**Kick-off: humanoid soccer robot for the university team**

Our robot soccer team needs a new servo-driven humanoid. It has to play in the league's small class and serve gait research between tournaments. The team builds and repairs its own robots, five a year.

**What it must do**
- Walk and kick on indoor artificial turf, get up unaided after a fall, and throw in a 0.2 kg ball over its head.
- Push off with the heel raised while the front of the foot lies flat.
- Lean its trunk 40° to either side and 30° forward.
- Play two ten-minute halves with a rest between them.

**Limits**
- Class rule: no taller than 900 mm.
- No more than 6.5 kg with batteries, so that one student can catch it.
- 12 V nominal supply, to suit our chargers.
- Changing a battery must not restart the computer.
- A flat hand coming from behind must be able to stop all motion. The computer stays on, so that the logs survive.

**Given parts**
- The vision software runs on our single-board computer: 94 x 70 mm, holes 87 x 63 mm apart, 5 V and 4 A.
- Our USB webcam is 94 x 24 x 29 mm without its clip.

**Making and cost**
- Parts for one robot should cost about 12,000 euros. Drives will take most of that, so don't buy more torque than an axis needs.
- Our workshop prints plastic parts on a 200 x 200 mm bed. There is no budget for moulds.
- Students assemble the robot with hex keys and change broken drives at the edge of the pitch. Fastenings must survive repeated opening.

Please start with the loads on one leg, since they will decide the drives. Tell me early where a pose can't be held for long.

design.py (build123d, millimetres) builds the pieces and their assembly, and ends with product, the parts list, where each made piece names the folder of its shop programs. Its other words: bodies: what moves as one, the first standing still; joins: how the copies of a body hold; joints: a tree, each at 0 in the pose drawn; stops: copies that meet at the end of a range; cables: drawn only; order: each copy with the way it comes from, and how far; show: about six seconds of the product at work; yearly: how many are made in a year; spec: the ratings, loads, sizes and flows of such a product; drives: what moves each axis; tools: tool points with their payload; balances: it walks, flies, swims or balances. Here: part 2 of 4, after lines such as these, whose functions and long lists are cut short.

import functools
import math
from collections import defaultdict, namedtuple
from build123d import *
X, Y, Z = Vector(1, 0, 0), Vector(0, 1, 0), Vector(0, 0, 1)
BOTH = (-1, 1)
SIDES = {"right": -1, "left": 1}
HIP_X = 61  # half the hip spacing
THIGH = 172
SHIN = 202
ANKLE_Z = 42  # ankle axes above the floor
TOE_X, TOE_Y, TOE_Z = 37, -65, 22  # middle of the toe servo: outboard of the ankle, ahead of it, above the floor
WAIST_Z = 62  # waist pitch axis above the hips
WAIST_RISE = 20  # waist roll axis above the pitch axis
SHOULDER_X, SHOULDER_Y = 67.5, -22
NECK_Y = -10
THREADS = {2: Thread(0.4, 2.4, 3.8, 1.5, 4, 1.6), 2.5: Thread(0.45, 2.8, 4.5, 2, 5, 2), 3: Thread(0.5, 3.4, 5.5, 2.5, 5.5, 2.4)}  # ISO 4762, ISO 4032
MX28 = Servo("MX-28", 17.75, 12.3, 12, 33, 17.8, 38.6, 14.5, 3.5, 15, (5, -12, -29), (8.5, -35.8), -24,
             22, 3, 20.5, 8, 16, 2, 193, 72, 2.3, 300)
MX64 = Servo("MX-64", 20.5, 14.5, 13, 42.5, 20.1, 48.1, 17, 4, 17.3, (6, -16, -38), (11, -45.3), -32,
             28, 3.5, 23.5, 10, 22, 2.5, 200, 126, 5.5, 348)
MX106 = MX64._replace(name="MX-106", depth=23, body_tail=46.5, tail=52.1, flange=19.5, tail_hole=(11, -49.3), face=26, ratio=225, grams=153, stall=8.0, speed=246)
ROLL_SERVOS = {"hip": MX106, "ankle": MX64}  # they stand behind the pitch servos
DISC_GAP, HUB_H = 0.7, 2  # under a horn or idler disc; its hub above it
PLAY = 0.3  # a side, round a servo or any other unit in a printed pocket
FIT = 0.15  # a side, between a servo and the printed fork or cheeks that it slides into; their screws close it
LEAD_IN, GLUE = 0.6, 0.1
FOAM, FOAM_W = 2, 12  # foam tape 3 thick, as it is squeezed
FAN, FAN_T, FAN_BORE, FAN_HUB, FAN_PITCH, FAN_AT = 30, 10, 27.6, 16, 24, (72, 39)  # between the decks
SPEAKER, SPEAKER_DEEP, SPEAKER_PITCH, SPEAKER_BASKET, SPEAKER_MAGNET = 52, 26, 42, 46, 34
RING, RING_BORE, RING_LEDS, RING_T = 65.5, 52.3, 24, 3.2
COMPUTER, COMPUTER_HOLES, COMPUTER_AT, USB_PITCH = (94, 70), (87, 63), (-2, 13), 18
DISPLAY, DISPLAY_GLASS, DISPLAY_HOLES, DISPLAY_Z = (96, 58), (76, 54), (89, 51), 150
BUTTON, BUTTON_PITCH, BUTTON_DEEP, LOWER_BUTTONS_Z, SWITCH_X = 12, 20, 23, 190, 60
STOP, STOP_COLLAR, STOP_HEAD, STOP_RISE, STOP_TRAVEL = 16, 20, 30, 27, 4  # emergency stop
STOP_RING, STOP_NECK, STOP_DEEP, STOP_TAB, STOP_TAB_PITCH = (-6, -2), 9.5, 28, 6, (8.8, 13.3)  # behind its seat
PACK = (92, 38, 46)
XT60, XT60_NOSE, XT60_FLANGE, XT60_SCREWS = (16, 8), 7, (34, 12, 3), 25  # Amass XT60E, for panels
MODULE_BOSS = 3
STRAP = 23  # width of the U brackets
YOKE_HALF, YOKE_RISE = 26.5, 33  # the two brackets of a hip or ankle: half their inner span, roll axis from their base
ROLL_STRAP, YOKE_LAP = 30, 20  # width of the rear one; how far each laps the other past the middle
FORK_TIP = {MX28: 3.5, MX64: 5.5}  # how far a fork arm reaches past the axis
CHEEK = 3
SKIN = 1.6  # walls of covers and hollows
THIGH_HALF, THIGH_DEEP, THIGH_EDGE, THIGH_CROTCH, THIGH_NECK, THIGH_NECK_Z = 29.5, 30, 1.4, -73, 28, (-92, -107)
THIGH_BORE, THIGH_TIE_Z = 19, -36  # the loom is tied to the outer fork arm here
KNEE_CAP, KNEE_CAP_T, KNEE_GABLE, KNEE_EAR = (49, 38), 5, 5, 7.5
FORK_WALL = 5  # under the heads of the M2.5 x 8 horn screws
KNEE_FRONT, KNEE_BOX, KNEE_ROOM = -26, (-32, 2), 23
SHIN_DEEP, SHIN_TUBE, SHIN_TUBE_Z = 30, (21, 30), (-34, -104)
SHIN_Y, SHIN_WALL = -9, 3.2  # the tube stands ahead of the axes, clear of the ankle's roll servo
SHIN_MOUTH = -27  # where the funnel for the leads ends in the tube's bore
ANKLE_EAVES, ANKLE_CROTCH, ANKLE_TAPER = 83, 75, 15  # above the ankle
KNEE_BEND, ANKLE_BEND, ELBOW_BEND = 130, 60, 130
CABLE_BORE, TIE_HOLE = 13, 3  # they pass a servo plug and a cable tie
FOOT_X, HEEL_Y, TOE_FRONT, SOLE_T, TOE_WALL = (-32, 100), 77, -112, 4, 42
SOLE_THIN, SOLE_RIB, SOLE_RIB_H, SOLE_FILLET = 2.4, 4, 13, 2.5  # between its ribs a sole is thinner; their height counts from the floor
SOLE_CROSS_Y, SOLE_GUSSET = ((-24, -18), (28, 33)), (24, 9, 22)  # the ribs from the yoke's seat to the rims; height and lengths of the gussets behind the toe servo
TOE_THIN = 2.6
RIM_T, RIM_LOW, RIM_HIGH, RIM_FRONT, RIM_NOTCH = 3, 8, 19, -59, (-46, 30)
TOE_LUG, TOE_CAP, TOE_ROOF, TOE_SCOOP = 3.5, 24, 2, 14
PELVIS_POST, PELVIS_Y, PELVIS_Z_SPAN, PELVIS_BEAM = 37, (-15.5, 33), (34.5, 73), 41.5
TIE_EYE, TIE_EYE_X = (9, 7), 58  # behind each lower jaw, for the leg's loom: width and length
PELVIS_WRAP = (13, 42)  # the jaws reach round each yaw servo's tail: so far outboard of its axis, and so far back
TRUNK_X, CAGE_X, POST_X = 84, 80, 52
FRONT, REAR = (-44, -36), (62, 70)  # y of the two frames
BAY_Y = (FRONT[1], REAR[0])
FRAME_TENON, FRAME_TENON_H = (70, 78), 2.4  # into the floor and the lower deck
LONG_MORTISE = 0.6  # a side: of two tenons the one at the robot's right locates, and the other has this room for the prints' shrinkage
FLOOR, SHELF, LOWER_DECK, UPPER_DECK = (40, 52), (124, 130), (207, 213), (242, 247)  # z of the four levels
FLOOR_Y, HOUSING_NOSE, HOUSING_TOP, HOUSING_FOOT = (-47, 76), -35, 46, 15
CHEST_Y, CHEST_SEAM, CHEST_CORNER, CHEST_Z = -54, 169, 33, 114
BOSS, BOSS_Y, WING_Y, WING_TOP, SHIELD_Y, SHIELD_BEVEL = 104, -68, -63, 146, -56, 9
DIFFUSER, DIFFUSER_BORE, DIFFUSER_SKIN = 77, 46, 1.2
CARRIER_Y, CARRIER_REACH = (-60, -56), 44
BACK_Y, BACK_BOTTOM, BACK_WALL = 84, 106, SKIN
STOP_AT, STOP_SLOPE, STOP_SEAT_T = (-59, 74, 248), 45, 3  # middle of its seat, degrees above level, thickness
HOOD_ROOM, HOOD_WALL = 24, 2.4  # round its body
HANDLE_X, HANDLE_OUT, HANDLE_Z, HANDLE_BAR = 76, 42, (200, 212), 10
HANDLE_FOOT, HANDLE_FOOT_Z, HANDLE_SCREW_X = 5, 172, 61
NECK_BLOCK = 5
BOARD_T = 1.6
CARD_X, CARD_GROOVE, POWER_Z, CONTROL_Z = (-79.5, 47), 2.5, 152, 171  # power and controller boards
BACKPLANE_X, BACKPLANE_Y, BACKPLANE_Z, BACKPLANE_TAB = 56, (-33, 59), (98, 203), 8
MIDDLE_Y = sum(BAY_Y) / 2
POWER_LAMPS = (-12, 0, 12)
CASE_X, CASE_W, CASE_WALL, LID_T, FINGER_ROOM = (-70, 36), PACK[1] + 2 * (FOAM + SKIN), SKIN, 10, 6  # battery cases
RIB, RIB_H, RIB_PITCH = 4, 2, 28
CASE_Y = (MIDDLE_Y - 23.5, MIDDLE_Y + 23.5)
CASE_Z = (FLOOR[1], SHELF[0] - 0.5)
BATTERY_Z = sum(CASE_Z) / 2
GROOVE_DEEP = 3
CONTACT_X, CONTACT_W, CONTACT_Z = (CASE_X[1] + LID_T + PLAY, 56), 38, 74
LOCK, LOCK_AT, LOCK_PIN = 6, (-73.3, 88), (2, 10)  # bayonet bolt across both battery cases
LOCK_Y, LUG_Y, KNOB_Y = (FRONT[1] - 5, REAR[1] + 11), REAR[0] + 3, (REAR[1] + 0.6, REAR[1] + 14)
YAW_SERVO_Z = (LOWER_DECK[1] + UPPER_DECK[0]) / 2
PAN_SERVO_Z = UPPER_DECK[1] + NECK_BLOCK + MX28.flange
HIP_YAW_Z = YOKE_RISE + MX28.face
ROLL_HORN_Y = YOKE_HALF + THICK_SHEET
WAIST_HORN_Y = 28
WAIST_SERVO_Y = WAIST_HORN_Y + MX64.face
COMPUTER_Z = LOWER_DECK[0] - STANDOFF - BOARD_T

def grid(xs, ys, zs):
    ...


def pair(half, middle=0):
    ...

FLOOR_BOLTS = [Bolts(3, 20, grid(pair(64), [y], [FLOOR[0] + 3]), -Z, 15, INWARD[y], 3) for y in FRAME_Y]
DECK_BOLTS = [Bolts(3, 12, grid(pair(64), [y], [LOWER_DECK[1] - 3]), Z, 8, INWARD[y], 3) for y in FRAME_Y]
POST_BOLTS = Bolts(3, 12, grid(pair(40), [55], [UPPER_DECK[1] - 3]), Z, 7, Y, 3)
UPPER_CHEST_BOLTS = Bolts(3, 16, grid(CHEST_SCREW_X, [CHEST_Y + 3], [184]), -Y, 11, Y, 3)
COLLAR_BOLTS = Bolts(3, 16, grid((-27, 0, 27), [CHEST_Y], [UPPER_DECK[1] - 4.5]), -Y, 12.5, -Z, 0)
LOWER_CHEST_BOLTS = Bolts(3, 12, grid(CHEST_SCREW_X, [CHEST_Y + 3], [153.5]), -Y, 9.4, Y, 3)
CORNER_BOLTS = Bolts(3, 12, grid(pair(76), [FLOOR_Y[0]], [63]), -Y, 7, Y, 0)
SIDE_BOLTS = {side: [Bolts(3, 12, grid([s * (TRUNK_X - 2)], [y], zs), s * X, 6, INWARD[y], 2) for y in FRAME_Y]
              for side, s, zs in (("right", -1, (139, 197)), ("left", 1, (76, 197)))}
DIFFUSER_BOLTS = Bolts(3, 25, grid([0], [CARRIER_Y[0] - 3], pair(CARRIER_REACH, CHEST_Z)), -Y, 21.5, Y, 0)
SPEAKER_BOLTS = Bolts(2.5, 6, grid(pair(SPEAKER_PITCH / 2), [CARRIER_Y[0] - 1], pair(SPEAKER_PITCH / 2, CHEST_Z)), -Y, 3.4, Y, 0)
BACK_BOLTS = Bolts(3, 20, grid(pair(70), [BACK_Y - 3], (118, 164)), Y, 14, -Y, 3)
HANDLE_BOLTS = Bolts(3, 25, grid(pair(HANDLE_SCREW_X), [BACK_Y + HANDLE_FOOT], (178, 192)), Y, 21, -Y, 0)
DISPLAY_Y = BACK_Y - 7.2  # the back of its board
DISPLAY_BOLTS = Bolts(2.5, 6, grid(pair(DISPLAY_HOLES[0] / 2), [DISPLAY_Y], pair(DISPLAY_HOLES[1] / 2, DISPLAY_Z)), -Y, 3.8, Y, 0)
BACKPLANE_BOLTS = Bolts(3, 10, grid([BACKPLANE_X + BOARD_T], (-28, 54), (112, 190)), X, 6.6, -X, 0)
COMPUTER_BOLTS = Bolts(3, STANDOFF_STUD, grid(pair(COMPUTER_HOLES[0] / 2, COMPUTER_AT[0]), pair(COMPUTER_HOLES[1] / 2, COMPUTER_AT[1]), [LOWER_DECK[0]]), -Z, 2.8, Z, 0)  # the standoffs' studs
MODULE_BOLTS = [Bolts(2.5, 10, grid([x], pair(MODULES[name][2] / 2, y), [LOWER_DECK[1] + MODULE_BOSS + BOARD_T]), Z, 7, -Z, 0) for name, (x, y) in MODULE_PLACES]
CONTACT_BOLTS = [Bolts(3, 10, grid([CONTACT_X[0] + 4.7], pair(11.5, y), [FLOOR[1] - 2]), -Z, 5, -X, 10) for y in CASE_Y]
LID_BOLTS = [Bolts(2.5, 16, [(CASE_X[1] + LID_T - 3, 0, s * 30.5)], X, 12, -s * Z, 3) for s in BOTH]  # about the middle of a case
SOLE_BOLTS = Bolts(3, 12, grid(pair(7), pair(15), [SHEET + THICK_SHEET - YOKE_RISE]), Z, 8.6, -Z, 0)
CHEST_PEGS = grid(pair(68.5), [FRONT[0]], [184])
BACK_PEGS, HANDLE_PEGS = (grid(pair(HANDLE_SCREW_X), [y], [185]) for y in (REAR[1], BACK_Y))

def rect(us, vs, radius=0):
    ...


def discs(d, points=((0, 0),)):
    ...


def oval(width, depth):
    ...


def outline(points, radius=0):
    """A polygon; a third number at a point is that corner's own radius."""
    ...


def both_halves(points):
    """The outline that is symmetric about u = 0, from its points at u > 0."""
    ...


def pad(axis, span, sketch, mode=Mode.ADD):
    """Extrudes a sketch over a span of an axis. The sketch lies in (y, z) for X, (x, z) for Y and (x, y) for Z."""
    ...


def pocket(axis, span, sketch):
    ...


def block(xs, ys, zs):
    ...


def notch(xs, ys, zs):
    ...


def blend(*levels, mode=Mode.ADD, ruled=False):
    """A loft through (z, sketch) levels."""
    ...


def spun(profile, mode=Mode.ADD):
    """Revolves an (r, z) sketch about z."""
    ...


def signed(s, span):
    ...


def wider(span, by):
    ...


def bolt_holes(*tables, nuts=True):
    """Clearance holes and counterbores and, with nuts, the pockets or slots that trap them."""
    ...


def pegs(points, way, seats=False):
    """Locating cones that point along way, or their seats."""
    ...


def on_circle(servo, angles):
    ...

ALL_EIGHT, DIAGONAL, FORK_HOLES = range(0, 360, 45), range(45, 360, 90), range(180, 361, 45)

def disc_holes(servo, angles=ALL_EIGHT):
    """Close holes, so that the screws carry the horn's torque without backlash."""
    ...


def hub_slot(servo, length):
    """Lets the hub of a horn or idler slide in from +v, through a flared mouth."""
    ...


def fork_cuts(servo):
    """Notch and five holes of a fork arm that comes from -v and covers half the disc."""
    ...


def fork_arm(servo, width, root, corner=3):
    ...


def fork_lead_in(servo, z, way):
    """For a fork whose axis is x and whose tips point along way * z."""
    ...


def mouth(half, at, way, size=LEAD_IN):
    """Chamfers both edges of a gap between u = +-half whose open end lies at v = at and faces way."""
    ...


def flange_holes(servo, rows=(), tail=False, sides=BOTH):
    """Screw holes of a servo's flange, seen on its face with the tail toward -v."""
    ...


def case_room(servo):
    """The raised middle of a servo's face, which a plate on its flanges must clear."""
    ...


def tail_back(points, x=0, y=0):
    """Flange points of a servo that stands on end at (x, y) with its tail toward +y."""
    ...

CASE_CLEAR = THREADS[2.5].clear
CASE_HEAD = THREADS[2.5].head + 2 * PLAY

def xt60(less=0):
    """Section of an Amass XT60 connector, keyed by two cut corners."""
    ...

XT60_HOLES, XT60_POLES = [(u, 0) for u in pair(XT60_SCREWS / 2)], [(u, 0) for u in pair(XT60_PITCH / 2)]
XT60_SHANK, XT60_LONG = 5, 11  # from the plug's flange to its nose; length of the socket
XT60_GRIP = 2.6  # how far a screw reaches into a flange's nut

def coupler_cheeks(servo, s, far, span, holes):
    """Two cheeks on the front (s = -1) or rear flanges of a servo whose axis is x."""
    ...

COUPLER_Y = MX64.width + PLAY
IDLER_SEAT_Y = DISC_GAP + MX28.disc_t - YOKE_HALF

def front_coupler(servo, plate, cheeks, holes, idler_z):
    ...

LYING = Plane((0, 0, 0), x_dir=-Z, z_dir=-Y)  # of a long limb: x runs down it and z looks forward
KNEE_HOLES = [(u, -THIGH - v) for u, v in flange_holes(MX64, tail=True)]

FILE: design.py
@functools.cache
def make_thigh():
    seat = -THIGH + MX64.tail  # the knee servo's tail bears here
    cap, inner = (pair(KNEE_CAP[0] / 2), pair(KNEE_CAP[1] / 2)), MX64.face + FIT
    fork, neck = rect(pair(THIGH_HALF), pair(THIGH_DEEP / 2), THIGH_EDGE), rect(pair(THIGH_NECK / 2), pair(THIGH_NECK / 2 - 1), 9)
    with BuildPart() as thigh:
        pad(Y, pair(THIGH_DEEP / 2), outline(both_halves([(THIGH_HALF, THIGH_CROTCH - 3), (THIGH_HALF, THIGH_CROTCH + 6), (inner, THIGH_CROTCH + 6), (inner, THIGH_CROTCH, 3)])))
        for s in BOTH:
            pad(X, signed(s, (inner, THIGH_HALF)), fork_arm(MX64, THIGH_DEEP, THIGH_CROTCH + 6))
            pocket(X, signed(s, (MX64.face + FORK_WALL, THIGH_HALF)), discs(CASE_HEAD, on_circle(MX64, FORK_HOLES)))
            pocket(X, signed(s, (inner, THIGH_HALF - CHEEK)), rect(pair(9), (THIGH_CROTCH + 8, -18), 8))
        pocket(X, pair(THIGH_HALF), discs(TIE_HOLE, [(6, THIGH_TIE_Z)]))
        fork_lead_in(MX64, 0, 1)
        pad(Z, (THIGH_CROTCH - 3, FORK_TIP[MX64]), fork, Mode.INTERSECT)  # its long edges are rounded, and blend into the neck
        blend((THIGH_CROTCH - 3, fork), (THIGH_NECK_Z[0], neck), ruled=True)
        pad(Z, THIGH_NECK_Z, neck)
        blend((THIGH_NECK_Z[1], neck), (THIGH_NECK_Z[1] - 7, rect(pair(THIGH_NECK / 2 + 2.5), pair(THIGH_NECK / 2 + 1.5), 9)),
              (seat + KNEE_CAP_T, rect(wider(cap[0], -2), wider(cap[1], -1), 6)))
        pad(Y, cap[1], outline(both_halves([(cap[0][1], seat + KNEE_CAP_T, 2), (cap[0][1], seat - KNEE_EAR, 1), (MX64.flange + FIT, seat - KNEE_EAR), (MX64.flange + FIT, seat)])))
        pad(Y, cap[1], outline([(-THIGH_NECK / 2, seat + KNEE_CAP_T), (0, seat + KNEE_CAP_T + KNEE_GABLE, 6), (THIGH_NECK / 2, seat + KNEE_CAP_T)]))
        pocket(Y, cap[1], mouth(MX64.flange + FIT, seat - KNEE_EAR, -1, LEAD_IN / 2))
        pocket(X, pair(MX64.depth + PLAY), rect(cap[1], (-THIGH, -THIGH + MX64.body_tail + PLAY)))
        pocket(X, pair(THIGH_HALF), discs(CASE_CLEAR, KNEE_HOLES))
        for s in BOTH:
            pocket(X, signed(s, (MX64.flange + FORK_WALL, THIGH_HALF)), discs(CASE_HEAD, KNEE_HOLES))
        blend((THIGH_CROTCH, oval(2 * THIGH_BORE, THIGH_BORE + 3)), *[(z, oval(THIGH_BORE, THIGH_BORE - 1)) for z in THIGH_NECK_Z], (seat, oval(THIGH_BORE + 6, THIGH_BORE + 10)),
              ruled=True, mode=Mode.SUBTRACT)
        pocket(Y, cap[1], outline(both_halves([(CABLE_BORE / 2 + 5, seat), (CABLE_BORE / 2 - 2, seat + 2)])))  # the leads turn out over the servo's tail
    return thigh.part


@functools.cache
def make_shin():
    half, inner, deep, tip = MX64.face + FORK_WALL, MX64.face + FIT, SHIN_DEEP / 2, FORK_TIP[MX64]
    eaves, crotch, tube_y = ANKLE_EAVES - SHIN, ANKLE_CROTCH - SHIN, pair(SHIN_TUBE[1] / 2, SHIN_Y)
    bore, roll = Pos(0, SHIN_Y) * oval(*[size - 2 * SHIN_WALL for size in SHIN_TUBE]), ROLL_SERVOS["ankle"]
    ankle_arm = outline([(-deep, ANKLE_TAPER), (-deep, -tip, 3), (deep, -tip, 3), (deep, ANKLE_TAPER), (tube_y[1], ANKLE_CROTCH - 6), (tube_y[0], ANKLE_CROTCH - 6)])
    with BuildPart() as shin:
        block(pair(half), (KNEE_FRONT, tube_y[1]), KNEE_BOX)
        blend((KNEE_BOX[0], rect(pair(half), (KNEE_FRONT, tube_y[1]))), (SHIN_TUBE_Z[0], rect(pair(SHIN_TUBE[0] / 2), tube_y)))
        pocket(X, pair(inner), rect((-KNEE_ROOM, deep), (-KNEE_ROOM, KNEE_BOX[1])))
        for s in BOTH:
            pad(X, signed(s, (inner, half)), outline([(-deep, KNEE_BOX[0]), (tube_y[1], KNEE_BOX[0]), (deep, -deep), (deep, tip, 1.5), (-deep, tip, 1.5)]))
        pocket(X, pair(half), fork_cuts(MX64))
        fork_lead_in(MX64, 0, 1)
        pad(Z, (KNEE_BOX[0], eaves), Pos(0, SHIN_Y) * oval(*SHIN_TUBE))
        pocket(X, pair(inner), Rot(0, 0, -KNEE_BEND) * rect((0, KNEE_ROOM - 1), (0, 60)))  # the knee servo at full bend
        blend((eaves, rect(pair(half), tube_y, 2)), (SHIN_TUBE_Z[1], rect(pair(SHIN_TUBE[0] / 2), tube_y, 10)))
        pad(Y, tube_y, outline(both_halves([(half, eaves), (half, crotch - 6), (inner, crotch - 6), (inner, crotch, 3)])))
        for s in BOTH:
            pad(X, signed(s, (inner, half)), Pos(0, -SHIN) * (ankle_arm - Rot(0, 0, 180) * fork_cuts(MX64)))
        fork_lead_in(MX64, -SHIN, -1)
        blend((-KNEE_ROOM, rect(pair(inner - 1), (1 - KNEE_ROOM, tube_y[1] - SHIN_WALL), 6)), (SHIN_MOUTH, bore), ruled=True, mode=Mode.SUBTRACT)
        pocket(Z, (SHIN_MOUTH, crotch), bore)
        reach = math.hypot(ROLL_HORN_Y + roll.face + roll.flange, roll.tail) + PLAY  # the roll servo sweeps this far when the foot points down
        pocket(X, pair(roll.width + PLAY), Pos(0, -SHIN) * Rot(0, 0, ANKLE_BEND) * (discs(2 * reach) & rect((0, reach), (0, roll.tail + PLAY))))
    with BuildPart() as laid:
        add(LYING.to_local_coords(shin.part))
    return laid.part


TOE_SERVO_HOLES = [(-v, u) for u, v in flange_holes(MX28, (1, 2), sides=[1]) + flange_holes(MX28, tail=True)]  # (y, z) from the toe axis


def sole_field(xs, ys, level):
    """The room between a sole's ribs, down to a level, with a fillet at every root."""
    with BuildPart(mode=Mode.PRIVATE) as field:
        pad(Z, (level, 0), rect(xs, ys, SOLE_FILLET + 1))
        fillet(field.edges().group_by(Axis.Z)[0], SOLE_FILLET)
    add(field.part, mode=Mode.SUBTRACT)


def make_left_sole():
    """About the ankle axes. It ends under the toe axis, so that its edge lifts with the heel. Ribs lead from the yoke's seat to the toe servo's cheeks, the heel and both rims."""
    floor, top, thin, crest, front = -ANKLE_Z, SOLE_T - ANKLE_Z, SOLE_THIN - ANKLE_Z, SOLE_RIB_H - ANKLE_Z, TOE_Y + PLAY
    rim = outline([(RIM_FRONT, floor), (RIM_FRONT, floor + RIM_HIGH, 3), (RIM_NOTCH[0], floor + RIM_HIGH, 2), (RIM_NOTCH[0], floor + RIM_LOW, 2),
                   (RIM_NOTCH[1], floor + RIM_LOW, 2), (RIM_NOTCH[1], floor + RIM_HIGH, 2), (HEEL_Y, floor + RIM_HIGH, 2), (HEEL_Y, floor)])
    axis, nose, high, tail, outer = Pos(TOE_Y, TOE_Z - ANKLE_Z), 7.5, MX28.column + 4.5, MX28.tail + 2.5, MX28.face - PLAY
    cheek = outline([(nose, SOLE_T - TOE_Z), (nose, high, 2), (tail - 8, high), (tail, high - 8), (tail, SOLE_T - TOE_Z)]) - discs(MX28.disc + 1) - discs(CASE_CLEAR, TOE_SERVO_HOLES)
    (fore, aft), (inboard, outboard), channel_x, beyond = SOLE_CROSS_Y, wider(FOOT_X, -RIM_T), ROLL_STRAP / 2 + PLAY, HEEL_Y + 2 * SOLE_FILLET
    keel, cheeks = channel_x + SOLE_RIB, [sorted((TOE_X + s * (MX28.flange + FIT), TOE_X + s * outer)) for s in BOTH]
    with BuildPart() as sole:
        pad(X, (inboard, outboard), outline([(fore[0], floor), (fore[0], crest), (RIM_NOTCH[1] + 10, crest), (HEEL_Y, top + 2), (HEEL_Y, floor)]))
        pad(Y, (front, HEEL_Y), outline([(inboard, floor), (inboard, floor + RIM_LOW), (-keel, crest), (cheeks[1][1], crest), (outboard, floor + RIM_LOW), (outboard, floor)]), Mode.INTERSECT)
        pad(Z, (floor, top), outline([(FOOT_X[0], front, 3), (FOOT_X[1], front, 3), (FOOT_X[1], HEEL_Y), (FOOT_X[0], HEEL_Y)]))
        pad(X, (inboard, outboard), outline([(fore[0] - SOLE_FILLET, top), (fore[0], top + SOLE_FILLET), (fore[0], top)]))
        for xs, ys, level in (((inboard, -keel), (fore[1], beyond), thin), (pair(channel_x), (YOKE_HALF, beyond), thin), ((cheeks[0][1], cheeks[1][0]), (fore[1], aft[0]), thin),
                              ((cheeks[1][1], outboard), (fore[1], aft[0]), thin), ((keel + 1, outboard), (aft[1], beyond), thin),
                              ((cheeks[1][1] + SOLE_RIB, outboard), (front + RIM_T, fore[0]), thin), ((inboard, STRAP / 2), (front + RIM_T, fore[0] - 2 * SOLE_RIB), thin)):
            sole_field(xs, ys, level)
        pad(X, (FOOT_X[0], inboard), rim)
        pad(X, (outboard, FOOT_X[1]), rim)
        notch(pair(channel_x), (-YOKE_HALF, ROLL_HORN_Y + 1), (SKIN - YOKE_RISE, 0))  # seat of the yoke, which lies between two lips
        notch(pair(STRAP / 2 + FIT), pair(YOKE_HALF), (-YOKE_RISE, 0))
        for s, xs, gusset in zip(BOTH, cheeks, SOLE_GUSSET[1:]):  # the toe servo hangs between two cheeks, by screws that a driver reaches over the rims
            pad(X, xs, axis * cheek)
            pad(X, xs, outline([(fore[0], top), (fore[0], floor + SOLE_GUSSET[0]), (fore[0] + gusset, crest), (fore[1], top)]))
            pocket(X, (TOE_X + s * (MX28.flange + CHEEK), TOE_X + s * outer), axis * discs(CASE_HEAD, TOE_SERVO_HOLES))
        pocket(X, pair(MX28.depth + PLAY, TOE_X), axis * Rot(0, 0, 90) * case_room(MX28))
        pocket(Z, (top, 0), Pos(TOE_X, TOE_Y) * mouth(MX28.flange + FIT, nose, -1))
        bolt_holes(SOLE_BOLTS)
    return sole.part


def make_right_sole():
    return mirror(make_left_sole(), Plane.YZ)


def make_left_toe():
    """About the toe axis, in the middle of its servo."""
    xs, front, floor, top = (FOOT_X[0] - TOE_X, FOOT_X[1] - TOE_X), TOE_FRONT - TOE_Y, -TOE_Z, TOE_WALL - TOE_Z
    plate, tip, half = floor + SOLE_T, FORK_TIP[MX28], STRAP / 2
    lug = outline([(tip, half, 2), (-half - 2, half, 4), (front + 12, plate), (0, plate), (tip, -half, 2)]) - Rot(0, 0, -90) * fork_cuts(MX28)
    with BuildPart() as toe:
        pad(Z, (floor, top), outline([(xs[0], front, 3), (xs[1], front, 3), (xs[1], front + TOE_CAP), (xs[0], front + TOE_CAP)]))
        fillet(toe.faces().sort_by(Axis.Z)[-1].edges().sort_by(Axis.Y)[:-1], 2.5)
        pocket(Z, (plate, top - TOE_ROOF), rect(wider(xs, -RIM_T), (front + RIM_T, 0), 2))
        pocket(Z, (plate, top), rect(wider(xs, -RIM_T - 3), (front + RIM_T + 3, TOE_CAP), TOE_SCOOP))  # the roof is scooped out between its ends
        block(xs, (front + TOE_CAP, 0), (floor, plate))
        pocket(X, pair(MX28.flange + PLAY), discs(2 * math.hypot(MX28.width, MX28.rows[0] + 3) + 2 * PLAY))  # the servo's ears pass here
        for s, edge in zip(BOTH, wider(xs, -RIM_T - 1)):
            pad(X, signed(s, (MX28.face + FIT, MX28.face + TOE_LUG)), lug)
            pocket(Z, (floor + TOE_THIN, plate), rect((s * (MX28.face + TOE_LUG + 4), edge), (front + RIM_T + 1, -3), 3))
        pocket(Z, pair(half), mouth(MX28.face + FIT, tip, 1))
    return toe.part


def make_right_toe():
    return mirror(make_left_toe(), Plane.YZ)


# ================================================================ pelvis and waist
HIP_YAW_HOLES = {s: tail_back(flange_holes(MX28, (0, 1, 2), sides=[-s]) + flange_holes(MX28, tail=True), s * HIP_X) for s in BOTH}  # three along the side, two at the tail


def make_pelvis():
    """About the middle between the hips. Each yaw servo slides in from the front, between two jaws that hold its inner side and its tail."""
    (bottom, top), (front, back) = PELVIS_Z_SPAN, PELVIS_Y
    inner, (lower, upper) = MX106.face + FIT, pair(MX28.flange + FIT, HIP_YAW_Z)
    reach, tail, out = HIP_X - MX28.body - FIT, MX28.body_tail + FIT, HIP_X + PELVIS_WRAP[0]
    jaw = [(PELVIS_POST, front), (reach, front), (reach, tail), (out, tail), (out, PELVIS_WRAP[1], 4), (PELVIS_POST + 7, PELVIS_WRAP[1]), (PELVIS_POST, back)]
    with BuildPart() as pelvis:
        pad(Y, PELVIS_Y, outline(both_halves([(PELVIS_POST, bottom), (PELVIS_POST, top), (inner + LEAD_IN, top), (inner, top - LEAD_IN), (inner, PELVIS_BEAM, 1)])))
        pocket(X, pair(inner - 1), outline([(front, PELVIS_BEAM - 3), (front + 4, PELVIS_BEAM), (front, PELVIS_BEAM)]))  # the waist's front coupler swings down here
        pocket(X, pair(MX106.face + HUB_H + PLAY), Pos(0, WAIST_Z) * hub_slot(MX106, top - WAIST_Z))
        pocket(X, pair(PELVIS_POST), Pos(0, WAIST_Z) * disc_holes(MX106, FORK_HOLES))
        for s in BOTH:
            for zs in ((bottom, lower), (upper, top)):
                pad(Z, zs, outline([(s * u, *rest) for u, *rest in jaw]))
            eye = rect(pair(TIE_EYE[0] / 2, s * TIE_EYE_X), (PELVIS_WRAP[1] - TIE_EYE[1], PELVIS_WRAP[1] + TIE_EYE[1]), 3) & rect(pair(out), (PELVIS_WRAP[1], 2 * PELVIS_WRAP[1]))
            pad(Z, (bottom, lower), eye - discs(TIE_HOLE, [(s * TIE_EYE_X, PELVIS_WRAP[1] + TIE_HOLE / 2 + 1)]))
            for y, xs in ((front, (PELVIS_POST + 3, reach)), (tail, (reach, out))):
                pocket(X, signed(s, xs), Pos(0, HIP_YAW_Z) * Rot(0, 0, -90) * mouth(MX28.flange + FIT, y, -1, LEAD_IN / 2))
            pocket(X, signed(s, (MX106.face + FORK_WALL, PELVIS_POST)), Pos(0, WAIST_Z) * discs(CASE_HEAD, on_circle(MX106, FORK_HOLES)))
            pocket(X, signed(s, (MX106.face + FORK_WALL, PELVIS_POST)), rect((16, back - 3), (lower + 4, upper - 3), 4))
            pocket(Z, PELVIS_Z_SPAN, discs(CASE_CLEAR, HIP_YAW_HOLES[s]))
            pocket(Z, (bottom, HIP_YAW_Z - MX28.flange - CHEEK), discs(CASE_HEAD + 0.4, HIP_YAW_HOLES[s]))  # the lower heads lie clear of the swinging hip bracket
            for x, y in HIP_YAW_HOLES[s][3:]:  # and these of the trunk's floor, in recesses that open toward the servo
                pocket(Z, (HIP_YAW_Z + MX28.flange + CHEEK, top), rect(pair(CASE_HEAD / 2, x), (y - CASE_HEAD, y + CASE_HEAD / 2), 2.4))
    return pelvis.part


WAIST_CHEEK_HOLES = signed(-1, MX106.rows[:2])
WAIST_CHEEKS = (-9.5, 26)


def make_waist_front_coupler():
    spare = Pos(0, WAIST_RISE / 2)
    with BuildPart() as coupler:
        front_coupler(MX106, (0, WAIST_CHEEKS[1]), WAIST_CHEEKS, WAIST_CHEEK_HOLES, WAIST_RISE)
        pocket(Y, (IDLER_SEAT_Y, IDLER_SEAT_Y + 0.4), spare * ((discs(MX28.disc + 2) - discs(MX28.disc)) & rect(pair(MX28.disc), (-MX28.disc, 0))))
        pocket(Y, (IDLER_SEAT_Y, -COUPLER_Y), spare * discs(2, on_circle(MX28, (225, 270, 315))))
    return coupler.part


def make_waist_rear_coupler():
    """On the roll servo's horn; carries the pitch servo."""
    half = MX106.flange + CHEEK
    with BuildPart() as coupler:
        pad(Y, (COUPLER_Y, WAIST_HORN_Y), outline(both_halves([(half, 0), (half, WAIST_CHEEKS[1]), (9, WAIST_RISE + 15)])))
        coupler_cheeks(MX106, 1, WAIST_HORN_Y, WAIST_CHEEKS, WAIST_CHEEK_HOLES)
        pocket(Y, (COUPLER_Y, WAIST_HORN_Y), Pos(0, WAIST_RISE) * (discs(MX64.hub + 2 * PLAY) + disc_holes(MX64, DIAGONAL)))
        pocket(Y, (COUPLER_Y, WAIST_HORN_Y - FORK_WALL), Pos(0, WAIST_RISE) * discs(CASE_HEAD, on_circle(MX64, DIAGONAL)))
    return coupler.part


WAIST_ROLL_HOLES = [(u, -v) for u, v in flange_holes(MX64, (0, 2))]
HOUSING_SEAT_Y = -YOKE_HALF - 5.5
FLOOR_WAY, CROSS_TIE_X = ((68, 80), (32, 59)), -28  # cables leave the trunk here; those that cross the waist are tied again on its far side
FLOOR_TIES = [(77, 27), (CROSS_TIE_X, 30), (CROSS_TIE_X, 36)]
CLIP_X, CLIP_Y, CLIP_H, CLIP_WALL = (45, 57), (52, 68), 14, 2.4  # the leads to the waist and the right leg run through this loop under the floor
BETWEEN_GROOVES = [*[pair(9.5, y) for y in CASE_Y], pair(5, MIDDLE_Y)]


def case_grooves(z):
    for y in CASE_Y:
        for middle in pair(RIB_PITCH / 2, y):
            pocket(Z, z, outline([(-TRUNK_X, middle - RIB / 2 - 2), (-CAGE_X + 2, middle - RIB / 2 - 0.4), (CASE_X[1] + 1, middle - RIB / 2 - 0.4),
                                  (CASE_X[1] + 1, middle + RIB / 2 + 0.4), (-CAGE_X + 2, middle + RIB / 2 + 0.4), (-TRUNK_X, middle + RIB / 2 + 2)]))


def make_waist_housing():
    """The trunk's floor, with the two tapered walls that hold the waist's roll axis."""
    front, rear, knee, skin = -YOKE_HALF - 2 * FIT, WAIST_SERVO_Y + MX64.flange, 11, FLOOR[0] + 2.4
    with BuildPart() as housing:
        pad(Y, (FLOOR_Y[0], front), outline(both_halves([(HOUSING_FOOT, -12), (HOUSING_FOOT, knee), (HOUSING_TOP, FLOOR[0])])))
        pocket(X, pair(HOUSING_TOP), outline([(FLOOR_Y[0], FLOOR[0]), (HOUSING_NOSE, knee), (HOUSING_NOSE, -12), (FLOOR_Y[0], -12)]))
        pad(Y, (rear, FLOOR_Y[1]), outline(both_halves([(MX64.width + 1, -12, 2), (MX64.width + 1, knee - 4), (HOUSING_TOP + 6, FLOOR[0])])))
        pocket(X, pair(HOUSING_TOP), Pos((front + rear) / 2, 0) * mouth((rear - front) / 2, -12, -1, 1))
        pad(Z, FLOOR, rect(pair(TRUNK_X), FLOOR_Y, 1))
        pad(X, CLIP_X, rect(CLIP_Y, (FLOOR[0] - CLIP_H, FLOOR[0] + 2), 2) - rect(wider(CLIP_Y, -CLIP_WALL), (FLOOR[0] - CLIP_H + CLIP_WALL, FLOOR[0])))
        pocket(Y, (rear, WAIST_SERVO_Y + MX64.depth + PLAY), Rot(0, 0, 180) * case_room(MX64))
        notch(pair(MX64.width + PLAY), (WAIST_SERVO_Y - MX64.depth - PLAY, rear), FLOOR)  # the roll servo's tail
        pocket(Y, (rear, FLOOR_Y[1]), discs(CASE_CLEAR, WAIST_ROLL_HOLES))
        pocket(Y, (rear + FORK_WALL, FLOOR_Y[1]), discs(CASE_HEAD, WAIST_ROLL_HOLES))
        pocket(Y, (-YOKE_HALF - HUB_H - PLAY, front), Rot(0, 0, 180) * hub_slot(MX28, 12))
        pocket(Y, (FLOOR_Y[0], front), discs(MX28.hub + 2 * PLAY) + disc_holes(MX28))
        pocket(Y, (FLOOR_Y[0], HOUSING_SEAT_Y), discs(THREADS[2].head + 0.5, on_circle(MX28, ALL_EIGHT)))
        case_grooves((FLOOR[1] - GROOVE_DEEP, FLOOR[1]))
        pocket(Z, FLOOR, rect(*FLOOR_WAY, 4) + discs(TIE_HOLE, FLOOR_TIES))
        for s in BOTH:  # a hip yaw servo dips in here at full roll
            pocket(Y, (-16, 44), outline([(s * x, FLOOR[0] + z) for x, z in ((45, 0), (55.6, 10.4), (55.6, 12), (66.5, 12), (66.5, 6.5), (72.7, 0))]))
            pocket(Y, (MX28.body_tail - 3.5, PELVIS_WRAP[1] + 2), outline([(s * x, FLOOR[0] + z) for x, z in ((40, 0), (52, 12), (66.5, 12), (66.5, 0))]))  # with the pelvis's upper jaw
            pocket(Y, (rear, FLOOR_Y[1] - 2.4), outline([(s * (MX64.width + 4), knee + 6), (s * (HOUSING_TOP - 2), FLOOR[0] - 3), (s * (MX64.width + 4), FLOOR[0] - 3)], 2))
            for ys in (FRONT, REAR):
                notch(wider(signed(s, FRAME_TENON), FIT if s < 0 else LONG_MORTISE), wider(ys, FIT), (FLOOR[1] - FRAME_TENON_H - 0.4, FLOOR[1]))
        # Troughs from above lighten the floor and the front wall
        beside = [signed(s, (MX64.width + 3, 38)) for s in BOTH]
        troughs = [(pair(58), (-43, -29)), (pair(42), BETWEEN_GROOVES[0]), (pair(42), BETWEEN_GROOVES[2]), *[(xs, BETWEEN_GROOVES[1]) for xs in beside],
                   *[(signed(s, (MX64.width + 3, 58)), (55, 67)) for s in BOTH], *[((-82, -75), ys) for ys in BETWEEN_GROOVES], ((61, 81), (-33, -18.5)), ((75, 82), (-16, 23))]
        for xs, ys in troughs:
            pocket(Z, (skin, FLOOR[1]), rect(xs, ys, 3))
        for y in CASE_Y:  # the middle of each groove is as deep as the troughs
            for middle in pair(RIB_PITCH / 2, y):
                pocket(Z, (skin, FLOOR[1]), rect((-42, CASE_X[1]), pair(RIB / 2 + 0.4, middle), 1))
        blend((knee + 4, rect(pair(HOUSING_FOOT - 1), (-33, -30), 1)), (skin, rect(pair(HOUSING_TOP - 4), (-43, -30), 1)), mode=Mode.SUBTRACT)
        bolt_holes(*FLOOR_BOLTS, *CONTACT_BOLTS, nuts=False)
    return housing.part


# ================================================================ trunk
SHELF_TENONS, TENON = [pair(8, x) for x in (-66, 38)], 4

def cage_frame(ys, windows, hollows):
    """A frame of the cage: its windows, the hollows in its inner face, the guides of both cards, its tenons and mortises and the backplane's tabs."""
    inner, way = (ys[1], 1) if ys == FRONT else (ys[0], -1)
    k = int(ys == REAR)
    pad(Y, ys, rect(pair(CAGE_X), (FLOOR[1], LOWER_DECK[0])))
    for s in BOTH:
        for z, up in ((FLOOR[1], -1), (LOWER_DECK[0], 1)):
            tenon = [(4, 0), (4, up * (FRAME_TENON_H - LEAD_IN)), (4 - LEAD_IN, up * FRAME_TENON_H)]
            pad(Y, ys, Pos(s * sum(FRAME_TENON) / 2, z) * outline(both_halves(tenon)))
    for window in windows:
        pocket(Y, ys, window)
    for xs, zs in hollows:
        pocket(Y, (inner, ys[k] + way * SKIN), rect(xs, zs, 2))
    for z in (POWER_Z, CONTROL_Z):
        pocket(Y, (inner, inner - way * CARD_GROOVE), outline([(-CAGE_X, z - 1.2), (2 - CAGE_X, z - PLAY), (CARD_X[1] + 1, z - PLAY), (CARD_X[1] + 1, z + BOARD_T + PLAY), (2 - CAGE_X, z + BOARD_T + PLAY), (-CAGE_X, z + BOARD_T + 1.2)]))
    for xs, play in zip(SHELF_TENONS, (0.2, LONG_MORTISE)):
        notch(wider(xs, play), (inner, inner - way * (TENON + 0.5)), wider(SHELF, 0.2))
    for z in sorted({seat[2] for seat in BACKPLANE_BOLTS.seats}):
        block((BACKPLANE_X - BACKPLANE_TAB, BACKPLANE_X), (ys[k], inner + way * 13.5), pair(6, z))
    bolt_holes(FLOOR_BOLTS[k], DECK_BOLTS[k], SIDE_BOLTS["right"][k], SIDE_BOLTS["left"][k], BACKPLANE_BOLTS)


def gabled(xs, zs):
    """A window with pointed ends."""
    middle, point = sum(zs) / 2, min(zs[1] - zs[0], xs[1] - xs[0]) / 3
    return outline([(xs[0], middle), (xs[0] + point, zs[0]), (xs[1] - point, zs[0]), (xs[1], middle), (xs[1] - point, zs[1]), (xs[0] + point, zs[1])], 2)


TOP_WINDOW = ((-POST_X, POST_X - 6), (CONTROL_Z + 4.5, LOWER_DECK[0] + 5))
UNDER_POWER, UNDER_CONTROL = (SHELF[1] + 2.5, POWER_Z - 3), (POWER_Z + 4.5, CONTROL_Z - 3)  # the windows between the frames' rails


def make_front_frame():
    sill, lintel = [(5, 77), (12, 56), (57, 56), (57, 68), (66, 72)], SHELF[0] - 2.5
    bay = outline([*sill, (66, 100), (45, 104), (45, lintel), (-66, lintel), *[(-x, z) for x, z in sill[::-1]]], 2)
    with BuildPart() as frame:
        cage_frame(FRONT, [rect(*TOP_WINDOW, 3), bay, discs(SPEAKER_BASKET + 2, [(0, CHEST_Z)]),
                           *[rect(signed(s, xs), zs, 3) for s in BOTH for xs, zs in (((22, 66), UNDER_POWER), ((8, 55), UNDER_CONTROL))]],
                   [((68, 78), (82, 147)), ((58, 66), (104, 130)), ((-78, -68), (95, 121)), ((-55, -27), (123.5, 130.5)), ((-19, 19), (140, 148)), *[(signed(s, (57, 78)), (159, 168)) for s in BOTH]])
        with Locations(Plane((LOCK_AT[0], FRONT[1], LOCK_AT[1]), z_dir=Y)):
            CounterSinkHole(LOCK / 2 + PLAY, LOCK / 2 + PLAY + LEAD_IN, depth=6, counter_sink_angle=90)
        bolt_holes(UPPER_CHEST_BOLTS, LOWER_CHEST_BOLTS, CORNER_BOLTS, DIFFUSER_BOLTS)
        pegs(CHEST_PEGS, Y, seats=True)
    return frame.part


def make_rear_frame():
    (x, z), pin, reach = LOCK_AT, LOCK_PIN[0] / 2, LOCK_PIN[1] - LOCK / 2 + 2 * PLAY
    with BuildPart() as frame:
        cage_frame(REAR, [rect(*TOP_WINDOW, 3), rect(pair(64), UNDER_POWER, 3), rect(pair(64), UNDER_CONTROL, 3), rect((-62, 45), (BACK_BOTTOM, SHELF[0] - 2.5), 3)],
                   [((66, 78), (82, 112)), ((66, 78), (124, 148)), ((-78, -66), (98, 112)), ((-78, -66), (66, 81)), ((-55, 27), (123.5, 130.5))])
        pocket(Y, (REAR[0], REAR[1] - SKIN), outline(both_halves([(57, 55), (57, 68), (64, 72), (64, BACK_BOTTOM - 2)]), 2))  # the closed lower wall is thin
        pocket(Y, REAR, discs(LOCK + 2 * PLAY, [LOCK_AT]) + rect((x, x + reach), pair(pin + PLAY, z)))  # bayonet: the lug's way in
        pocket(Y, (REAR[0], LUG_Y + pin), discs(2 * reach, [LOCK_AT]) & rect((x - pin, x + reach), (z - pin - PLAY, z + reach)))  # and its quarter turn
        bolt_holes(BACK_BOLTS, HANDLE_BOLTS)
        pegs(BACK_PEGS, -Y, seats=True)
    return frame.part


def make_shelf():
    """Roof of the battery bay; its tenons sit in both frames."""
    xs = (-CAGE_X, BACKPLANE_X - BACKPLANE_TAB)
    with BuildPart() as shelf:
        block(xs, BAY_Y, SHELF)
        for tenon in SHELF_TENONS:
            pad(Z, SHELF, outline([(tenon[0], BAY_Y[0] - TENON + 1), (tenon[0] + 1, BAY_Y[0] - TENON), (tenon[1] - 1, BAY_Y[0] - TENON), (tenon[1], BAY_Y[0] - TENON + 1),
                                   (tenon[1], BAY_Y[1] + TENON - 1), (tenon[1] - 1, BAY_Y[1] + TENON), (tenon[0] + 1, BAY_Y[1] + TENON), (tenon[0], BAY_Y[1] + TENON - 1)]))
        case_grooves((SHELF[0], SHELF[0] + GROOVE_DEEP))
        for ys in BETWEEN_GROOVES:  # air ways
            pocket(Z, SHELF, rect(wider(xs, -8), ys, 4))
        for y in BAY_Y:  # the speaker's magnet lies in the front one of these bays
            pocket(Z, SHELF, rect((SHELF_TENONS[0][1] + 2, SHELF_TENONS[1][0] - 2), pair(7, y), 4))
    return shelf.part


YAW_HOLES = {s: tail_back(flange_holes(MX28, (0, 2), sides=[-s]) + flange_holes(MX28, tail=True, sides=[s]), s * SHOULDER_X, SHOULDER_Y) for s in BOTH}
NECK_HOLES = tail_back(flange_holes(MX28, (0, 2)), 0, NECK_Y)
YAW_SEAT_Z, NECK_SEAT_Z = UPPER_DECK[0] + 2.6, UPPER_DECK[0] + 1.4  # the heads of the servos' screws bear here
DECK_WAY = ((50, 68), (22, 57))  # cables rise from the backplane here
AIR_WAY = (pair(33), (50, BACK_Y))  # the fans' air goes down behind the computer; it is open at the back, so that the lower buttons' wires slide in and out with their panel
STOP_WAY = (pair(STOP_COLLAR / 2 + 0.5, STOP_AT[0]), (54.5, BACK_Y))  # the emergency stop's body slides in here
HEAD_WAY = (pair(16), (32, 44))
HEAD_TIES = [(x, HEAD_WAY[1][1] + 7) for x in pair(8)]  # the head's cables are tied here


def yaw_servo_room(s):
    return Pos(s * SHOULDER_X, SHOULDER_Y) * Rot(0, 0, 180) * case_room(MX28)


def fan_seats(face, way):
    """A rim and a shallow pocket on a deck's face, which take the edge of each fan."""
    for s in BOTH:
        xs, ys = signed(s, (FAN_AT[0], FAN_AT[0] + FAN_T)), pair(FAN / 2, FAN_AT[1])
        block(wider(xs, 2), wider(ys, 2), (face, face + way * 1.2))
        notch(wider(xs, 0.2), wider(ys, 0.2), (YAW_SERVO_Z - way * FAN / 2, face + way * 1.2))


def make_lower_deck():
    bottom, top = LOWER_DECK
    with BuildPart() as deck:
        pad(Z, LOWER_DECK, rect(pair(TRUNK_X), (FRONT[0], REAR[1])))
        for s in BOTH:
            pocket(Z, (YAW_SERVO_Z - MX28.depth - PLAY, top), yaw_servo_room(s))
            pocket(Z, LOWER_DECK, discs(CASE_CLEAR, YAW_HOLES[s]))
            pocket(Z, (bottom, top - FORK_WALL), discs(CASE_HEAD, YAW_HOLES[s]))
            pocket(Z, LOWER_DECK, rect(signed(s, DECK_WAY[0]), DECK_WAY[1], 4))
            for ys in ((SHOULDER_Y + MX28.tail + 1, FAN_AT[1] - FAN / 2 - 0.2), (FAN_AT[1] + FAN / 2 + 0.2, REAR[1])):  # walls beside the fan keep its air in
                block(signed(s, (FAN_AT[0] + FAN_T - CHEEK, FAN_AT[0] + FAN_T)), ys, (top, UPPER_DECK[0] - 1.5))
            for ys in (FRONT, REAR):
                notch(wider(signed(s, FRAME_TENON), FIT if s < 0 else LONG_MORTISE), wider(ys, FIT), (bottom, bottom + FRAME_TENON_H + 0.4))
            pocket(Z, LOWER_DECK, rect(pair(9, s * SHOULDER_X), (SHOULDER_Y - 9, SHOULDER_Y + 28), 4))
        fan_seats(top, 1)
        for x, y, _ in POST_BOLTS.seats:
            pad(Z, (top, UPPER_DECK[0]), rect(pair(6, x), pair(5, y), 2))
        pocket(Z, (bottom + SKIN, top), outline(both_halves([(36.5, FRONT[0] + 4), (36.5, -12), (46, -12), (46, 39), (31, 39), (31, REAR[1] - 4)]), 3))
        for bolts in MODULE_BOLTS:
            pad(Z, (bottom, top + MODULE_BOSS), discs(9, [seat[:2] for seat in bolts.seats]))
            block(pair(SKIN / 2, bolts.seats[1][0]), (FRONT[0], bolts.seats[1][1]), LOWER_DECK)  # a rib ties each pair of bosses to the rim
        pocket(Z, LOWER_DECK, rect(*AIR_WAY, 4))
        bolt_holes(*DECK_BOLTS, nuts=False)
        bolt_holes(POST_BOLTS, COMPUTER_BOLTS, *MODULE_BOLTS)
    return deck.part


def make_upper_deck():
    bottom, top = UPPER_DECK
    inner, behind = SHOULDER_X - MX28.body - PLAY, SHOULDER_Y + MX28.body_tail + PLAY
    with BuildPart() as deck:
        pad(Z, UPPER_DECK, outline(both_halves([(inner - 4, FRONT[0]), (inner, FRONT[0] + 8), (inner, behind), (TRUNK_X, behind, 2), (TRUNK_X, REAR[1])])))
        block(pair(35), (FRONT[0], FRONT[0] + 7.5), (bottom - 5, bottom))  # lip for the chest panel's nuts
        fan_seats(bottom, -1)
        for s in BOTH:
            pocket(Z, UPPER_DECK, discs(CASE_CLEAR, YAW_HOLES[s]))
            for x, y in YAW_HOLES[s]:  # the heads lie under the swinging shoulder mount
                pocket(Z, (YAW_SEAT_Z, top), rect((x - s * CASE_HEAD / 2, x + s * CASE_HEAD), pair(CASE_HEAD / 2, y), 2) if abs(x) < inner else rect(pair(CASE_HEAD / 2, x), (y - CASE_HEAD, y + CASE_HEAD / 2), 2))
        pocket(Z, UPPER_DECK, discs(CASE_CLEAR, NECK_HOLES))
        pocket(Z, (bottom, NECK_SEAT_Z), discs(CASE_HEAD, NECK_HOLES))
        pocket(Z, UPPER_DECK, rect(*HEAD_WAY, 4) + discs(TIE_HOLE, HEAD_TIES))
        pocket(Z, UPPER_DECK, rect(*STOP_WAY, 1))
        for xs, ys in (((21, 46), (-33, 47)), ((1, 32), (48, 67)), ((48, 68), (21, 67)), ((1, 11), (-5, 28)), ((1, 19), (-33, -20))):  # ribbed underneath
            for s in BOTH:
                pocket(Z, (bottom, top - SKIN), rect(signed(s, xs), ys, 3))
        bolt_holes(POST_BOLTS, nuts=False)
        bolt_holes(COLLAR_BOLTS)
    return deck.part


def make_neck_block():
    bottom, top = UPPER_DECK[1], UPPER_DECK[1] + NECK_BLOCK
    with BuildPart() as neck:
        pad(Z, (bottom, top), rect(pair(MX28.width + 1), (NECK_Y - MX28.nose, NECK_Y + MX28.tail + 1), 3) - discs(CASE_CLEAR, NECK_HOLES))
        pocket(Z, (PAN_SERVO_Z - MX28.depth - PLAY, top), Pos(0, NECK_Y) * Rot(0, 0, 180) * case_room(MX28))
    return neck.part


def make_upper_chest_panel():
    with BuildPart() as panel:
        pad(Y, (CHEST_Y, FRONT[0]), outline(both_halves([(TRUNK_X, CHEST_SEAM + 0.8), (TRUNK_X, UPPER_DECK[1], CHEST_CORNER)])))
        chamfer(panel.faces().sort_by(Axis.Y)[0].edges(), 0.5)
        bosses = discs(9, [(x, z) for x, _, z in COLLAR_BOLTS.seats])
        for x, _, z in CHEST_PEGS:
            bosses += rect(pair(15.5, x), pair(5, z), 4)
        pocket(Y, (CHEST_Y + SKIN, FRONT[0]), outline(both_halves([(TRUNK_X - 2, CHEST_SEAM + 2.8, 2), (TRUNK_X - 2, UPPER_DECK[1] - 2, CHEST_CORNER - 2)])) - bosses)
        pegs(CHEST_PEGS, Y)
        bolt_holes(UPPER_CHEST_BOLTS, COLLAR_BOLTS, nuts=False)
    return panel.part


def make_lower_chest_panel():
    bottom, centre, back = FLOOR[1] + 0.2, [(0, CHEST_Z)], FRONT[0]
    face = lambda y, sketch: Plane.XZ.offset(-y) * sketch.face()
    shield = lambda less: discs(2 * (TRUNK_X - 0.5 - less), centre) & rect(pair(TRUNK_X), (bottom + 0.5 + less, CHEST_Z + 2))
    with BuildPart() as panel:
        block(pair(TRUNK_X), (FLOOR_Y[0], back), (bottom, CHEST_Z))
        block(pair(TRUNK_X), (CHEST_Y, back), (CHEST_Z, CHEST_SEAM))
        loft([face(FLOOR_Y[0], shield(0)), face(SHIELD_Y, shield(SHIELD_BEVEL))])
        loft([face(CHEST_Y, rect(pair(TRUNK_X), (CHEST_Z, WING_TOP + 4))), face(WING_Y, rect(pair(TRUNK_X - 12), (CHEST_Z, WING_TOP - 2)))])  # wings beside the boss
        loft([face(CHEST_Y, discs(BOSS, centre)), face(BOSS_Y + 3, discs(BOSS, centre)), face(BOSS_Y, discs(BOSS - 6, centre))], ruled=True)
        brow = outline(both_halves([(TRUNK_X - 2, CHEST_Z + 2), (TRUNK_X - 2, WING_TOP + 2), (POST_X + 4, WING_TOP + 2), (POST_X + 4, 159), (TRUNK_X - 2, 159), (TRUNK_X - 2, CHEST_SEAM - 2)]))
        for y, room in ((BOSS_Y + 2.4, discs(BOSS - 6, centre)), (WING_Y + 2, rect(pair(TRUNK_X - 13), (CHEST_Z + 2, WING_TOP - 4))), (SHIELD_Y + 2, shield(SHIELD_BEVEL + 1.5)),
                        (FLOOR_Y[0] - 2.5, shield(SHIELD_BEVEL / 2 + 1)), (CHEST_Y + 2, brow)):
            pocket(Y, (y, back), room)  # hollow from behind
        pocket(Y, (BOSS_Y, back), discs(DIFFUSER + 2 * PLAY, centre))
        pocket(Y, (BOSS_Y + SKIN, back), discs(7, [(x, z) for x, _, z in DIFFUSER_BOLTS.seats]))  # for the heads of the diffuser's screws
        bolt_holes(LOWER_CHEST_BOLTS, CORNER_BOLTS, nuts=False)
    return panel.part


def make_speaker_carrier():
    side, reach = SPEAKER / 2, CARRIER_REACH + 4.2
    with BuildPart() as carrier:
        pad(Y, CARRIER_Y, Pos(0, CHEST_Z) * (outline(both_halves([(4.5, -reach), (side, -side), (side, side), (4.5, reach)]), 2) - discs(SPEAKER_BASKET + 2 * PLAY)))
        for s in BOTH:
            pocket(Y, CARRIER_Y, Pos(0, CHEST_Z) * outline([(-12, s * 27), (12, s * 27), (0, s * 38)], 1.5))
            pad(Y, (CARRIER_Y[1], FRONT[0]), rect(pair(4.5), pair(4.2, CHEST_Z + s * CARRIER_REACH), 2))
        bolt_holes(DIFFUSER_BOLTS, nuts=False)
        bolt_holes(SPEAKER_BOLTS)
    return carrier.part


RING_Y = BOSS_Y - 1 + DIFFUSER_SKIN + RING_T  # back of the LED ring


def make_diffuser():
    """About its own axis; z = 0 lies on the speaker carrier and +z looks forward."""
    face, ring = CARRIER_Y[0] - BOSS_Y + 1, CARRIER_Y[0] - RING_Y
    outer, inner, groove = DIFFUSER / 2, DIFFUSER_BORE / 2, (RING_BORE / 2 - 0.2, RING / 2 + 0.2)
    with BuildPart() as diffuser:
        spun(outline([(outer, 0), (outer, face - LEAD_IN), (outer - LEAD_IN, face), (inner + LEAD_IN, face), (inner, face - LEAD_IN), (inner, ring - 0.4), (groove[0], ring - 0.4),
                      (groove[0], face - DIFFUSER_SKIN), (groove[1], face - DIFFUSER_SKIN), (groove[1], ring - 0.4), (outer - 2.5, ring - 0.4), (outer - 2.5, 0)]))
        for s in BOTH:
            pad(Z, (0, 3), rect(pair(4.5), signed(s, (outer - 2, CARRIER_REACH + 4.2)), 1) - discs(THREADS[3].clear, [(0, s * CARRIER_REACH)]))
    return diffuser.part


BUTTONS_AT = [((k - 1.5) * BUTTON_PITCH, z) for z in (YAW_SERVO_Z, LOWER_BUTTONS_Z) for k in range(4)]
SWITCH_AT = (SWITCH_X, YAW_SERVO_Z)
STOP_SEAT = Plane(STOP_AT, x_dir=X, z_dir=Y.rotate(Axis.X, STOP_SLOPE))


def make_back_panel():
    """With a hood for the emergency stop, which reaches forward over the upper deck."""
    top, inside, half = UPPER_DECK[1], BACK_Y - BACK_WALL, HOOD_ROOM / 2 + HOOD_WALL
    side = outline([(REAR[1], BACK_BOTTOM - 8), (BACK_Y, BACK_BOTTOM + 6), (BACK_Y, top, 4), (REAR[1], top)])
    seat = Pos(*STOP_AT[1:]) * Rot(0, 0, STOP_SLOPE)  # seen from the side: u along the stop's axis, v up its seat
    hood = (seat * rect((-2 * half, 0), (0, half)) & rect((0, BACK_Y), (top + FIT, top + 2 * half))) + (seat * rect((-2 * half, 0), pair(half)) & rect((REAR[1], BACK_Y), (top - half, top + 2 * half)))
    with BuildPart() as panel:
        pad(X, pair(TRUNK_X), side)
        pocket(Y, (REAR[1], inside), rect(pair(TRUNK_X - BACK_WALL), (BACK_BOTTOM + 8, top - BACK_WALL), 3))
        pocket(X, pair(TRUNK_X - BACK_WALL), outline([(REAR[1], BACK_BOTTOM - 5), (inside, BACK_BOTTOM + 7), (inside, BACK_BOTTOM + 12), (REAR[1], BACK_BOTTOM + 12)]))
        pad(Y, (REAR[1], inside), discs(10, [(x, z) for x, _, z in BACK_BOLTS.seats]))
        for x in pair(HANDLE_SCREW_X):  # the handle's feet bear on the rear frame through these
            pad(Y, (REAR[1], inside), rect(pair(5, x), (HANDLE_FOOT_Z + 1, LOWER_DECK[0]), 4))
        pad(Y, (DISPLAY_Y + BOARD_T, inside), discs(9, [(x, z) for x, _, z in DISPLAY_BOLTS.seats]))
        pocket(Y, (inside, BACK_Y), rect(pair(DISPLAY_GLASS[0] / 2 + PLAY), pair(DISPLAY_GLASS[1] / 2 + PLAY, DISPLAY_Z)))
        pocket(Y, (inside, BACK_Y), discs(BUTTON + 0.3, [*BUTTONS_AT, SWITCH_AT]))
        pad(X, pair(half, STOP_AT[0]), hood + (side & rect((REAR[1], BACK_Y), (top - half, top))))
        pocket(X, pair(HOOD_ROOM / 2, STOP_AT[0]), seat * (rect((0, half), pair(2 * half)) + rect((-STOP_DEEP, -STOP_SEAT_T), pair(HOOD_ROOM / 2))))
        with Locations(STOP_SEAT):
            Hole((STOP + 0.3) / 2, depth=STOP_SEAT_T)
        bolt_holes(BACK_BOLTS, HANDLE_BOLTS, nuts=False)
        bolt_holes(DISPLAY_BOLTS)
        pegs(BACK_PEGS, -Y)
        pegs(HANDLE_PEGS, -Y, seats=True)
    return panel.part


def make_handle():
    foot, out, inner = BACK_Y + HANDLE_FOOT, BACK_Y + HANDLE_OUT, HANDLE_X - HANDLE_BAR
    with BuildPart() as handle:
        pad(Z, HANDLE_Z, outline(both_halves([(HANDLE_X, out, 12), (HANDLE_X, BACK_Y), (inner, BACK_Y), (inner, out - HANDLE_BAR, 5)])))
        chamfer(handle.edges().group_by(Axis.Z)[0] + handle.edges().group_by(Axis.Z)[-1], 1.2)
        for s in BOTH:
            pad(Y, (BACK_Y, foot), rect(signed(s, (HANDLE_SCREW_X - 5, HANDLE_X)), (HANDLE_FOOT_Z, HANDLE_Z[1])))
            pad(X, pair(2.5, s * (inner + HANDLE_BAR / 2)), outline([(foot, HANDLE_FOOT_Z + 2), (out - 14, HANDLE_Z[0]), (foot, HANDLE_Z[0])]))  # gusset
        bolt_holes(HANDLE_BOLTS, nuts=False)
        pegs(HANDLE_PEGS, -Y)
    return handle.part


def side_plate(side, bottom, hollows, vents):
    s = SIDES[side]
    pad(X, signed(s, (CAGE_X, TRUNK_X)), rect((FRONT[0] + 0.2, REAR[1] - 0.2), (bottom, LOWER_DECK[0] - 0.2), 1))
    for zs in hollows:
        pocket(X, signed(s, (CAGE_X, TRUNK_X - 1.2)), rect(wider(BAY_Y, -2), zs, 3))
    for y in range(-27, 54, 10):
        for zs in vents:
            pocket(X, signed(s, (CAGE_X, TRUNK_X)), rect(pair(2, y), zs, 1.9))
    bolt_holes(*SIDE_BOLTS[side], nuts=False)


def make_left_side_plate():
    """Covers the backplane's plugs."""
    with BuildPart() as plate:
        side_plate("left", FLOOR[1] + 0.2, [(FLOOR[1] + 2.5, SHELF[0] + 4), (SHELF[1], LOWER_DECK[0] - 2.5)], [UNDER_POWER, (180, 200)])
    return plate.part


def make_right_side_plate():
    """Locks both cards in, and leaves the battery bay open. Air passes over and under the power board, and a window opens on the computer's sockets."""
    bottom, vents = SHELF[0] + GROOVE_DEEP + 0.5, [(SHELF[1] + 3, POWER_Z - 7), (POWER_Z + 6, CONTROL_Z - 4)]
    with BuildPart() as plate:
        side_plate("right", bottom, [(bottom + 2.5, POWER_Z - 5), (POWER_Z + 4, CONTROL_Z - 2), (CONTROL_Z + 4, LOWER_DECK[0] - 2.5)], vents)
        pocket(X, (-TRUNK_X, -CAGE_X), rect(pair(28, COMPUTER_AT[1]), (COMPUTER_Z - 18, COMPUTER_Z + 2), 3))
        pocket(X, (-TRUNK_X, -CAGE_X), discs(3, [(MIDDLE_Y + y, POWER_Z - 2) for y in POWER_LAMPS]))  # for the power board's lamps
    return plate.part


CASE_H = CASE_Z[1] - CASE_Z[0]
PACK_X = CASE_X[0] + CASE_WALL + FINGER_ROOM + FOAM + PACK[0] / 2
CONTACT_DZ = CONTACT_Z - BATTERY_Z
CASE_ROOM = (pair(CASE_W / 2 - CASE_WALL), pair(CASE_H / 2 - CASE_WALL))
PACK_STOPS = [pair(1, z) for z in pair(FOAM_W / 2 - 2)]  # two ribs at each end bear on the foam
PLUG_SEAT_X = CASE_X[1] + LID_T - XT60_SHANK - XT60_GRIP + 5  # the heads of the M2.5 x 5 screws in a battery plug bear here
SOCKET_SEAT_X = CONTACT_X[0] + XT60_FLANGE[2] - XT60_GRIP + 8  # and those of the M2.5 x 8 screws in its socket


@functools.cache
def make_battery_case():
    """About its own middle in y and z. The pack lies in foam, with room to swell on every side."""
    end, middle = CASE_X[0] + CASE_WALL, sum(CASE_X) / 2
    with BuildPart() as case:
        pad(X, CASE_X, rect(pair(CASE_W / 2), pair(CASE_H / 2), 3))
        for y in pair(RIB_PITCH / 2):
            pad(X, CASE_X, rect(pair(RIB / 2, y), pair(CASE_H / 2 + RIB_H), 1))
        pocket(X, (end, CASE_X[1]), rect(*CASE_ROOM, 1.4))
        for s in BOTH:  # the pack lies between two rails, which also hold the lid's nuts
            block((end, CASE_X[1]), pair(4.5), signed(s, (PACK[2] / 2 + FOAM, CASE_H / 2)))
        pocket(Y, CASE_ROOM[0], Rot(0, 0, -90) * mouth(PACK[2] / 2 + FOAM, CASE_X[1], 1, 1))
        for zs in PACK_STOPS:  # they keep the pack off the fingers
            block((end, end + FINGER_ROOM), CASE_ROOM[0], zs)
        for z in pair(17):  # windows, which are also finger holds
            pocket(X, (CASE_X[0], end), rect(pair(16), pair(7, z), 6.9))
        for z in (0, -29):  # a small slot under each window
            pocket(X, (CASE_X[0], end), rect(pair(1.2), pair(3, z)))
        for x in pair(22, middle + 2):
            pocket(Y, pair(CASE_W / 2), gabled(pair(20, x), pair(30)))
        pocket(Z, pair(CASE_H / 2), gabled(pair(30, middle + 3), pair(9)))
        bolt_holes(*LID_BOLTS)
    return case.part


@functools.cache
def make_battery_lid():
    xs, stop, contact = (CASE_X[1], CASE_X[1] + LID_T), PACK_X + PACK[0] / 2 + FOAM, Pos(0, CONTACT_DZ)
    corners = grid([0], wider(CASE_ROOM[0], -2 - FIT), wider(CASE_ROOM[1], -2 - FIT))
    with BuildPart() as lid:
        pad(X, xs, rect(pair(CASE_W / 2), pair(CASE_H / 2), 3))
        pocket(X, (xs[0], xs[1] - CASE_WALL), rect(*CASE_ROOM, 1.4) - discs(9, [(0, bolts.seats[0][2]) for bolts in LID_BOLTS]) - discs(7, [corner[1:] for corner in corners]))
        with Locations(*[Plane((xs[0], y, z), z_dir=-X) for _, y, z in corners]):  # four pins locate it in the case's corners
            Cone(2, 1.4, 2, align=(Align.CENTER, Align.CENTER, Align.MIN))
        for zs in PACK_STOPS:
            block(xs, CASE_ROOM[0], zs)
            block((stop, xs[0]), pair(PACK[1] / 2), zs)
        block((xs[1] - XT60_SHANK, xs[1]), CASE_ROOM[0], pair(XT60_FLANGE[1] / 2, CONTACT_DZ))  # the plug's flange bears on this when the case is pulled
        pocket(X, (xs[1] - XT60_SHANK, xs[1]), contact * (xt60(-FIT) + discs(CASE_CLEAR, XT60_HOLES)))
        pocket(X, (PLUG_SEAT_X, xs[1]), contact * discs(CASE_HEAD, XT60_HOLES))
        bolt_holes(*LID_BOLTS, nuts=False)
    return lid.part
